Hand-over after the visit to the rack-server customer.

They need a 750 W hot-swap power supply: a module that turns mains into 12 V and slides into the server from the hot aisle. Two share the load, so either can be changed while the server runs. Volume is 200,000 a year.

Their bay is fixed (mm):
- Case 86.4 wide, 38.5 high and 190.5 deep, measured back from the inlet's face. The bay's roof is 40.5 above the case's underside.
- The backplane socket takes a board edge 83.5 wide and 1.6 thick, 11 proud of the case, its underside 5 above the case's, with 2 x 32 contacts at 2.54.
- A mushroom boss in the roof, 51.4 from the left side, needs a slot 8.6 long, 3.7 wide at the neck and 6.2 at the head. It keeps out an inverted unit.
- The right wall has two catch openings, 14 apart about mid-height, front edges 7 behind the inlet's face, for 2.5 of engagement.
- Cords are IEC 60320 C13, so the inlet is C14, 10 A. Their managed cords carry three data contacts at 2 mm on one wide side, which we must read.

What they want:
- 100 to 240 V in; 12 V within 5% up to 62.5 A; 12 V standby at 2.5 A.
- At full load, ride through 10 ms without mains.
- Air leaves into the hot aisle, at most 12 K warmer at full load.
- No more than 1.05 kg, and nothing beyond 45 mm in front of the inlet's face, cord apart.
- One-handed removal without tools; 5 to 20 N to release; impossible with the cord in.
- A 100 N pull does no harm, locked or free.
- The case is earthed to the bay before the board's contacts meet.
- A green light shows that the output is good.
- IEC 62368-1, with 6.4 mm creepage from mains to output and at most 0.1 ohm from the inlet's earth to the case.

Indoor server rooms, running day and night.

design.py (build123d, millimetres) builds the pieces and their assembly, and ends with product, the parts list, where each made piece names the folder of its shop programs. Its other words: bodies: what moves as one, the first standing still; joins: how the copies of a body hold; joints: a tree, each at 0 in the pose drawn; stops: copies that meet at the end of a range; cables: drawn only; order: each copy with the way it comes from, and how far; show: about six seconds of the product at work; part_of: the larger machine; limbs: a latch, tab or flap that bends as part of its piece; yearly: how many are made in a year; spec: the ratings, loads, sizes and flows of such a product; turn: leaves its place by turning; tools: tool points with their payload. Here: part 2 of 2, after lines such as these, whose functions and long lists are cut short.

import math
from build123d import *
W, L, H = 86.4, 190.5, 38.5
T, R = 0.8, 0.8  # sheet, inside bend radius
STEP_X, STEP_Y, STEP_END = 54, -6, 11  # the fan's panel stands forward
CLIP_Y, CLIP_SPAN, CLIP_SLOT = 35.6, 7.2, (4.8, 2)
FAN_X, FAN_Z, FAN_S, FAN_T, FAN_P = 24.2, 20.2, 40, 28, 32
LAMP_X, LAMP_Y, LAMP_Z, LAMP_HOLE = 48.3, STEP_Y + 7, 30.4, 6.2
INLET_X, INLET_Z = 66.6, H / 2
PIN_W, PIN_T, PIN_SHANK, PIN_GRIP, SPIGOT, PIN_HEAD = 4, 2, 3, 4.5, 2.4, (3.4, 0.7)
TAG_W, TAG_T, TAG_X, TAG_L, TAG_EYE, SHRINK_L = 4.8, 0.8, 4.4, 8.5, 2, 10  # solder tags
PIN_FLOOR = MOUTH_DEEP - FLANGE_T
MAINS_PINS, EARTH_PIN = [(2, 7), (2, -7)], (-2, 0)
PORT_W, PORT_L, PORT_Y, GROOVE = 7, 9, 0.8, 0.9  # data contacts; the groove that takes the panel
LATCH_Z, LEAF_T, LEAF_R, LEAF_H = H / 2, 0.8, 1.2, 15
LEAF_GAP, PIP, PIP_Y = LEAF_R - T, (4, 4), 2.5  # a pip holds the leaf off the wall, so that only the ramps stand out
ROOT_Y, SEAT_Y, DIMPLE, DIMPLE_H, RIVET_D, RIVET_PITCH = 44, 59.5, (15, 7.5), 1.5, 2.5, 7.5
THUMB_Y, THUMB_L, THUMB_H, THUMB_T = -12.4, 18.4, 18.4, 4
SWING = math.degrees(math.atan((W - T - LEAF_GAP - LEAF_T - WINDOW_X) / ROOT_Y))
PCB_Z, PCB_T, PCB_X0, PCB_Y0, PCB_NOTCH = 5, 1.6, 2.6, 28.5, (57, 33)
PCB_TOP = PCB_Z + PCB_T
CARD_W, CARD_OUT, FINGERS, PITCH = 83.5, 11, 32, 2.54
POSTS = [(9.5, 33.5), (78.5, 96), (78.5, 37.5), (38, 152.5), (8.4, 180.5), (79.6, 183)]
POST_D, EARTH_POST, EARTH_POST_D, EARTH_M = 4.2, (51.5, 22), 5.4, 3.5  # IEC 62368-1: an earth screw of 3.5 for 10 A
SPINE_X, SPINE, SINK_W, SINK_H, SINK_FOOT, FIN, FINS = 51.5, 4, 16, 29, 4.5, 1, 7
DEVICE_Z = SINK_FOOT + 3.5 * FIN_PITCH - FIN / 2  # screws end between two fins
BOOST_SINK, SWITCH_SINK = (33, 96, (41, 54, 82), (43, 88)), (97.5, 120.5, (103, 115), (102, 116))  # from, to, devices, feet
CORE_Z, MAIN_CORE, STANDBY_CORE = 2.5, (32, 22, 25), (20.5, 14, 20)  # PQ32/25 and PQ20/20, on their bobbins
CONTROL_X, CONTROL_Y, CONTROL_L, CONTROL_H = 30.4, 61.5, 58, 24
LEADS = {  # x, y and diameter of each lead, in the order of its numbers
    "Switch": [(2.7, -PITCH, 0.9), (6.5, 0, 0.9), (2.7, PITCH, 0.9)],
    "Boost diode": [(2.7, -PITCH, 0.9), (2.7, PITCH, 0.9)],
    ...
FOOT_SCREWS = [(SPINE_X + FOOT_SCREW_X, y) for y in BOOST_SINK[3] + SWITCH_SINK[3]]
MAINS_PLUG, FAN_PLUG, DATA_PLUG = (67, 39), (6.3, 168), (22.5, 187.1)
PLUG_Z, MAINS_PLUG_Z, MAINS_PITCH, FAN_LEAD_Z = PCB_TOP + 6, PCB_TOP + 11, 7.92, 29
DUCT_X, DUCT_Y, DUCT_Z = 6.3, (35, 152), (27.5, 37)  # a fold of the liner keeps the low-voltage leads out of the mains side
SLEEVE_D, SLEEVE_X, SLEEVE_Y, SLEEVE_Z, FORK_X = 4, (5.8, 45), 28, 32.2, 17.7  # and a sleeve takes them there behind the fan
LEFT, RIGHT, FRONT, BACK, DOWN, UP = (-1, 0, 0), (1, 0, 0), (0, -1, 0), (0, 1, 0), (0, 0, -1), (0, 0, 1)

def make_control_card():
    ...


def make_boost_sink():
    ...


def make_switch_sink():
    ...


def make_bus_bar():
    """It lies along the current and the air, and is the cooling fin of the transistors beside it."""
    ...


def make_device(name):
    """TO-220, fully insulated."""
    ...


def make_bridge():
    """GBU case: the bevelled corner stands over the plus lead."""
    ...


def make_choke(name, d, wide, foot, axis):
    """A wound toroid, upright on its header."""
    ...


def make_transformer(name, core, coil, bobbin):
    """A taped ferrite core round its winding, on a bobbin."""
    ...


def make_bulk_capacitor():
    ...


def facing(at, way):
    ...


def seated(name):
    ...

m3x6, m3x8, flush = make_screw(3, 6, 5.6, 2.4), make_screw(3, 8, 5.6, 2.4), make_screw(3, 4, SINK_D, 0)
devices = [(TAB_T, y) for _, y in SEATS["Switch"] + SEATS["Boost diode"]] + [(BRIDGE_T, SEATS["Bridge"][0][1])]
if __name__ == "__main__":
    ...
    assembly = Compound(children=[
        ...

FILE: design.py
        *[Location((x, y, PCB_TOP)) * m3x6 for x, y in POSTS],  # Board screw
        Plane((CONTROL_X, CONTROL_Y, PCB_TOP), BACK, RIGHT).location * make_control_card(),  # Control card-1
        Location((SPINE_X, BOOST_SINK[0], PCB_TOP)) * make_boost_sink(),  # Boost sink-1

        Location((SPINE_X, SWITCH_SINK[0], PCB_TOP)) * make_switch_sink(),  # Switch sink-1
        *[facing((x, y, PCB_Z), DOWN) * m3x6 for x, y in FOOT_SCREWS],  # Sink screw
        seated("Switch")[0] * make_device("Switch"),  # Boost transistor-1
        *[at * make_device("Switch") for at in seated("Switch")[1:]],  # Power transistor
        seated("Boost diode")[0] * make_device("Boost diode"),  # Boost diode-1
        seated("Bridge")[0] * make_bridge(),  # Bridge rectifier-1
        *[facing((SPINE_X + t, y, PCB_TOP + DEVICE_Z), RIGHT) * m3x8 for t, y in devices],  # Device screw
        seated("Filter choke")[0] * make_choke("Filter choke", 22, 12, (20, 13), BACK),  # Filter choke-1
        seated("Boost choke")[0] * make_choke("Boost choke", 29, 16, (22, 14), BACK),  # Boost choke-1
        *[at * make_bulk_capacitor() for at in seated("Bulk capacitor")],  # Bulk capacitor
        seated("Main transformer")[0] * make_transformer("Main transformer", MAIN_CORE, 27, (33, 34)),  # Main transformer-1
        seated("Standby transformer")[0] * make_transformer("Standby transformer", STANDBY_CORE, 17.5, (23, 23)),  # Standby transformer-1
        *[at * make_bus_bar() for at in seated("Bus bar")],  # Bus bar
    ])


def made(folder, material, finish, **more):
    return {"folder": folder, "material": material, "finish": finish, **more}


def bought(name, material, finish, grams, **more):
    return {"bought": name, "material": material, "finish": finish, "grams": grams, **more}


def thread(length, pitch=0.5, d=3):
    return [{"male": True, "d": d, "pitch": pitch, "from": [0, 0, -0.7], "to": [0, 0, -length]}]


def standoff(d, pitch, grams):
    return bought(f"self-clinching standoff M{d} x 5 for thin sheet", "steel", "zinc steel", grams,
                  threads=[{"male": False, "d": d, "pitch": pitch, "from": [0, 0, PCB_Z], "to": [0, 0, 0]}])


def copies(name, *numbers):
    return [f"{name}-{n}" for n in numbers]


def put(*names, way=UP, travel=45):
    return {"put": list(names), "from": way, "travel": travel}


def cable(d, finish, *points):
    return {"d": d, "finish": finish, "through": [["case", at, way] for at, way in points]}


def duct(x, z):
    return [((x, y, DUCT_Z[1] - 2.4 + z), BACK) for y in DUCT_Y]


def sleeved(y, z):
    return [((x, SLEEVE_Y + y, SLEEVE_Z + z), LEFT) for x in reversed(SLEEVE_X)]


FAN = "axial fan 40 x 40 x 28, 12 V 9 W 25 CFM 500 Pa, four-wire"
DATA = "spring contact block, 3 ways at 2 mm"
GALVANISED, EYE_Y = "galvanised steel DX51D", PIN_FLOOR + PIN_GRIP + TAG_L - TAG_W / 2
HEAVY = ["Boost choke-1", *copies("Bulk capacitor", 1, 2, 3), "Main transformer-1", "Control card-1"]
SOLDERED = [*HEAVY, "Standby transformer-1", *copies("Bus bar", 1, 2, 3)]
ON_BOOST_SINK, ON_SWITCH_SINK = ["Boost transistor-1", "Boost diode-1", "Bridge rectifier-1"], copies("Power transistor", 1, 2)
PINS, TAGS, SHRINKS = [*copies("Mains pin", 1, 2), "Earth pin-1"], copies("Solder tag", 1, 2, 3), copies("Shrink sleeve", 1, 2, 3)
STANDOFFS = [*copies("Standoff", 1, 2, 3, 4, 5, 6), "Earth standoff-1"]

product = {
    "name": "750 W hot-swap server power supply",
    "yearly": 200000,
    "part_of": "rack server",
    "pieces": {
        "Base": made("base", GALVANISED, "zinc steel"),
        "Cover": made("cover", GALVANISED, "zinc steel"),
        "Earthing clip": made("earthing_clip", "phosphor bronze", "phosphor bronze", flexible=True),
        "Latch leaf": made("latch_leaf", "stainless steel 420", "stainless steel"),
        "Thumb tab": made("thumb_tab", "PC-ABS V0", "#8e3a52 plastic"),
        "Handle": made("handle", "PA6-GF30 V0", "black plastic"),
        "Inlet body": made("inlet_body", "PA6-GF30 V0", "#2f6cb3 plastic"),
        "Mains pin": made("mains_pin", "brass C260", "nickel", set=True),
        "Earth pin": made("earth_pin", "brass C260", "nickel", set=True),
        "Solder tag": made("solder_tag", "copper", "tin"),
        "Fan isolator": made("fan_isolator", "PC-ABS V0", "black plastic"),
        "Guard leg": made("guard_leg", "mild steel S235", "nickel"),
        "Inner ring": made("inner_ring", "mild steel S235", "nickel"),
        "Outer ring": made("outer_ring", "mild steel S235", "nickel"),
        "Rating label": made("rating_label", "PET", "#fbd27c plastic"),
        "Hub label": made("hub_label", "PET", "#f0962d plastic"),
        "Revision label": made("revision_label", "PET", "white plastic"),
        "Liner": made("liner", "PC V0", "black plastic", flexible=True),
        "Top liner": made("top_liner", "PC V0", "black plastic", flexible=True),
        "Main board": made("main_board", "FR4", "green plastic"),
        "Control card": made("control_card", "FR4", "green plastic"),
        "Boost sink": made("boost_sink", "aluminium 6063-T6", "aluminium"),
        "Switch sink": made("switch_sink", "aluminium 6063-T6", "aluminium"),
        "Bus bar": made("bus_bar", "copper", "tin"),
        "Fan frame": bought(FAN, "PBT-GF30 V0", "#2b2b2d plastic", 28),
        "Fan rotor": bought(FAN, "PBT-GF30 V0", "black plastic", 20),
        "Data block": bought(DATA, "PA6-GF30 V0", "#2f6cb3 plastic", 0.3),
        "Data contacts": bought(DATA, "phosphor bronze", "gold", 0.03),
        "Status lamp": {"bought": "LED 5", "finish": "#1f8a45 plastic"},
        "Lamp holder": bought("snap-in clip for a 5 mm LED, 6.2 hole", "PA6 V0", "black plastic", 0.1, flexible=True),
        "Shrink sleeve": bought("heat-shrink sleeve 4.8 x 10, 600 V", "TPE", "black plastic", 0.1),
        "Lead sleeve": bought("silicone insulating sleeve, bore 3, wall 0.5, 4 kV", "silicone", "black rubber", 0.3),
        # Losses are those at full load from 100 V. Thermal grease lies between each device and its sink
        "Boost transistor": bought("MOSFET 600 V 60 mOhm, insulated TO-220, 8 W", "epoxy", "black plastic", 2),
        "Power transistor": bought("MOSFET 600 V 60 mOhm, insulated TO-220, 4 W", "epoxy", "black plastic", 2),
        "Boost diode": bought("SiC diode 650 V 8 A, insulated TO-220, 3 W", "epoxy", "black plastic", 2),
        "Bridge rectifier": bought("bridge rectifier GBU 600 V 25 A, 13 W", "epoxy", "black plastic", 4),
        "Filter choke": bought("common-mode choke 2 x 3 mH 10 A, 2 W", "copper on ferrite", "copper", 24),
        "Boost choke": bought("powder-core choke 600 uH 10 A, 5 W", "copper on powder core", "copper", 58),
        "Bulk capacitor": bought("electrolytic capacitor 150 uF 450 V 105 C, 1 A ripple, 22 x 25", "aluminium", "#3b2a20 plastic", 15),
        "Main transformer": bought("resonant transformer PQ32/25, 16:1:1, 750 W, 8 W loss", "copper on ferrite", "#d9b93c plastic", 100),
        "Standby transformer": bought("flyback transformer PQ20/20, 12 V 3 A, 1 W loss", "copper on ferrite", "#d9b93c plastic", 25),
        "Earth lug": bought("crimp ring terminal M3.5, 1.5 mm2", "copper", "tin", 0.4),
        "Toothed washer": bought("toothed lock washer DIN 6798 A 3.7", "spring steel", "zinc steel", 0.1),
        "Standoff": standoff(3, 0.5, 0.3),
        "Earth standoff": standoff(EARTH_M, 0.6, 0.6),
        # The machine screws carry a locking patch
        "Cover screw": bought("undercut countersunk screw M3 x 4, cross recess", "steel", "nickel", 0.3, threads=thread(4)),
        "Side screw": bought("undercut countersunk thread-forming screw 3 x 8, cross recess", "steel", "nickel", 0.4, threads=thread(8, -1.1)),
        "Fan screw": bought("thread-forming screw for plastics 4 x 10, pan head, cross recess", "steel", "zinc steel", 1.1, threads=thread(10, -1.8, 4)),
        "Handle screw": {"bought": "ISO7045 M3x6"},
        "Earth screw": bought("pan head screw ISO 7045 M3.5 x 6", "steel", "zinc steel", 0.9, threads=thread(6, 0.6, EARTH_M)),
        "Board screw": {"bought": "ISO7045 M3x6"},
        "Sink screw": {"bought": "ISO7045 M3x6"},
        "Device screw": {"bought": "ISO7045 M3x8"},
        "Rivet": {"bought": "RIVET 2.5x1.6"},
    },
    "bodies": {"case": ["Base-1"], "rotor": ["Fan rotor-1"]},

    "joins": [
        *[[c, "Base-1", "press"] for c in STANDOFFS],
        *[[c, "Cover-1", "snap"] for c in copies("Earthing clip", 1, 2)],
        *[[c, "Inlet body-1", "press"] for c in PINS],
        *[[pin, tag, "stake"] for pin, tag in zip(PINS, TAGS)],
        *[[sleeve, tag, "press"] for sleeve, tag in zip(SHRINKS, TAGS)],  # shrunk on
        ["Lead sleeve-1", "Fan isolator-1", "clamp"],
        *[[leg, ring, "weld"] for leg in copies("Guard leg", 1, 2) for ring in ("Inner ring-1", "Outer ring-1")],  # resistance welds; each ring is butt-welded shut as well
        *[[c, "Main board-1", "solder"] for c in ["Filter choke-1", *SOLDERED, *ON_BOOST_SINK, *ON_SWITCH_SINK]],
        *[[c, "Main board-1", "glue"] for c in ["Filter choke-1", *HEAVY]],  # silicone, against shock
        ["Thumb tab-1", "Latch leaf-1", "overmould"],
        ["Lamp holder-1", "Base-1", "snap"],
        ["Status lamp-1", "Lamp holder-1", "snap"],
        # Labels and liners are self-adhesive
        ["Rating label-1", "Cover-1", "glue"],
        ["Top liner-1", "Cover-1", "glue"],
        ["Liner-1", "Base-1", "glue"],
        ["Revision label-1", "Base-1", "glue"],
        ["Hub label-1", "Fan frame-1", "glue"],
    ],
    "joints": [{"name": "fan", "type": "hinge", "on": "case", "moves": "rotor", "at": [FAN_X, STEP_Y, FAN_Z], "axis": FRONT}],
    "limbs": [{"name": "latch", "of": "Latch leaf-1", "box": [[-12, THUMB_Y - THUMB_L, -LEAF_H], [6, ROOT_Y, LEAF_H]],
               "at": [W - T - LEAF_GAP - LEAF_T / 2, ROOT_Y, LATCH_Z], "axis": DOWN, "range": [0, SWING], "with": ["Thumb tab-1"]}],
    "stops": [{"joint": "latch", "at": at, "between": ["latch", "Base-1"]} for at in (0, SWING)],
    # The inlet is wired on the bench; live and neutral, the fan and the data port end in plugs
    "cables": [
        *[cable(2.4, colour, ((INLET_X + x + TAG_X, EYE_Y, INLET_Z + z), BACK), ((INLET_X + x + TAG_X, EYE_Y + 6, INLET_Z + z), BACK),
                ((MAINS_PLUG[0] + dx, MAINS_PLUG[1] - 3, top), BACK), ((MAINS_PLUG[0] + dx, MAINS_PLUG[1], MAINS_PLUG_Z), DOWN))
          for colour, (x, z), dx, top in zip(("blue plastic", "brown plastic"), MAINS_PINS, (-MAINS_PITCH / 2, MAINS_PITCH / 2), (30, 25))],
        cable(2.4, "#7fae2a plastic", ((INLET_X + EARTH_PIN[0] - TAG_X, EYE_Y, INLET_Z), BACK), ((INLET_X + EARTH_PIN[0] - TAG_X, EYE_Y + 5, INLET_Z), BACK),
              ((66, 29, 11), FRONT), ((EARTH_POST[0] + 9.2, EARTH_POST[1], PCB_Z + 1.65), LEFT)),
        *[cable(0.9, f"{colour} plastic", ((FAN_X - 5, STEP_Y + 2, FAN_LEAD_Z + n), LEFT), ((4.5, STEP_Y + 2, FAN_LEAD_Z + n), LEFT),
                ((2.4, STEP_Y + 4, FAN_LEAD_Z + n), BACK), *duct(2.2, n), ((FAN_PLUG[0], FAN_PLUG[1] + 2 * n, PLUG_Z), DOWN))
          for n, colour in ((-1.5, "black"), (-0.5, "red"), (0.5, "yellow"), (1.5, "blue"))],
        *[cable(1, f"{colour} plastic", ((LAMP_X + n, LAMP_Y + 4, LAMP_Z), BACK), *sleeved(n / PITCH, 0.8), *duct(3.3, 1.1 * n / PITCH - 0.8),
                (tuple(seated("Status lamp")[0].position + (n, 0, 0)), DOWN))
          for colour, (n, _, _) in zip(("black", "red"), LEADS["Status lamp"])],
        cable(1.6, "grey plastic", ((STEP_X + 1.5, PORT_Y + PORT_L - 0.1, INLET_Z), BACK), ((53, 20, 27), BACK), *sleeved(0, -0.6), *duct(4.2, 1.3),
              ((*DATA_PLUG, PLUG_Z), DOWN)),
    ],
    "order": [
        put("Base-1"),
        put(*STANDOFFS, way=DOWN, travel=8),
        put("Liner-1"),
        {"group": "latch", "steps": [put("Latch leaf-1"), put("Thumb tab-1", way=FRONT)]},  # the tab is moulded in place
        {"put": ["@latch"], "path": [[-3.7, 0, 0], [0, -25, 0], [2, 0, 0], [0, -55, 0]]},
        put(*copies("Rivet", 1, 2), way=RIGHT, travel=8),
        put("Lamp holder-1", way=FRONT, travel=10),
        {"group": "boost stage", "steps": [put("Boost sink-1"), put(*ON_BOOST_SINK, way=RIGHT), put(*copies("Device screw", 1, 4, 5), way=RIGHT)]},
        {"group": "half bridge", "steps": [put("Switch sink-1"), put(*ON_SWITCH_SINK, way=RIGHT), put(*copies("Device screw", 2, 3), way=RIGHT)]},
        {"group": "board", "steps": [put("Main board-1"), put("Filter choke-1"), put("@boost stage"), put("@half bridge"), put(*copies("Sink screw", 1, 2, 3, 4), way=DOWN), put(*SOLDERED)]},
        {"put": ["@board"], "path": [[0, 0, 2.7], [0, 165, 0]]},
        put(*copies("Board screw", 1, 2, 3, 4, 5, 6)),
        {"put": ["Status lamp-1"], "path": [[0, 14, 0], [0, 0, 20]]},
        {"group": "inlet", "steps": [put("Inlet body-1"), put(*TAGS, way=BACK), put(*PINS, way=FRONT), put(*SHRINKS, way=BACK),
                                     put("Data block-1", "Data contacts-1", way=LEFT)]},
        put("@inlet"),
        {"put": ["Earth lug-1"], "path": [[-5, 0, 0], [0, 0, 45]]}, put("Toothed washer-1"), put("Earth screw-1"),
        {"group": "fan", "steps": [put("Fan frame-1", "Fan rotor-1"), put("Hub label-1", way=FRONT), put("Fan isolator-1", way=BACK), put("Lead sleeve-1", way=BACK)]},
        put("@fan"),
        {"group": "guard", "steps": [put("Inner ring-1", "Outer ring-1"), put(*copies("Guard leg", 1, 2), way=FRONT)]},
        put("@guard", way=FRONT),
        put(*copies("Fan screw", 1, 2, 3, 4), way=FRONT),
        {"group": "cover", "steps": [put("Cover-1"), put("Top liner-1", way=DOWN), {
            "put": copies("Earthing clip", 1, 2), "turn": {"at": [0, CLIP_Y - CLIP_SPAN / 2, H], "axis": RIGHT, "angle": 12}, "path": [[0, -1.2, 0], [0, 0, 10]]}]},
        put("@cover"),
        put(*copies("Cover screw", 1, 2, 3)), put("Cover screw-4", way=LEFT), put("Cover screw-5", way=RIGHT),
        put("Handle-1", way=FRONT), put("Handle screw-1", way=FRONT), put("Side screw-1", way=LEFT),
        put("Rating label-1"), put("Revision label-1", way=FRONT),
    ],
    "show": [{"light": True, "seconds": 0.5}, {"move": {"fan": 2160}, "seconds": 3, "steady": True}, {"light": False, "seconds": 0.5},
             {"move": {"latch": SWING}, "seconds": 1}, {"move": {"latch": 0}, "seconds": 1}],
    "spec": {
        "volts": 230, "watts": 750, "grams": 910,  # it takes 100 to 240 V, and 750 W is its output
        "mates": [["Inlet body-1", "C14"], ["Fan frame-1", "fan 40"]],
        "swap": {"pull": FRONT, "grip": "Handle-1", "release": "latch", "tools": False},
        "air": {"in": BACK, "watts": 75, "rise": 12},
        "amps": {**dict.fromkeys(copies("Bus bar", 1, 2, 3), 62.5), **dict.fromkeys(PINS[:2] + TAGS[:2], 10)},
        "live": {"Boost sink-1": 400, "Switch sink-1": 400},
        "loads": [{"on": "Handle-1", "newtons": 100, "way": FRONT}],
    },
}
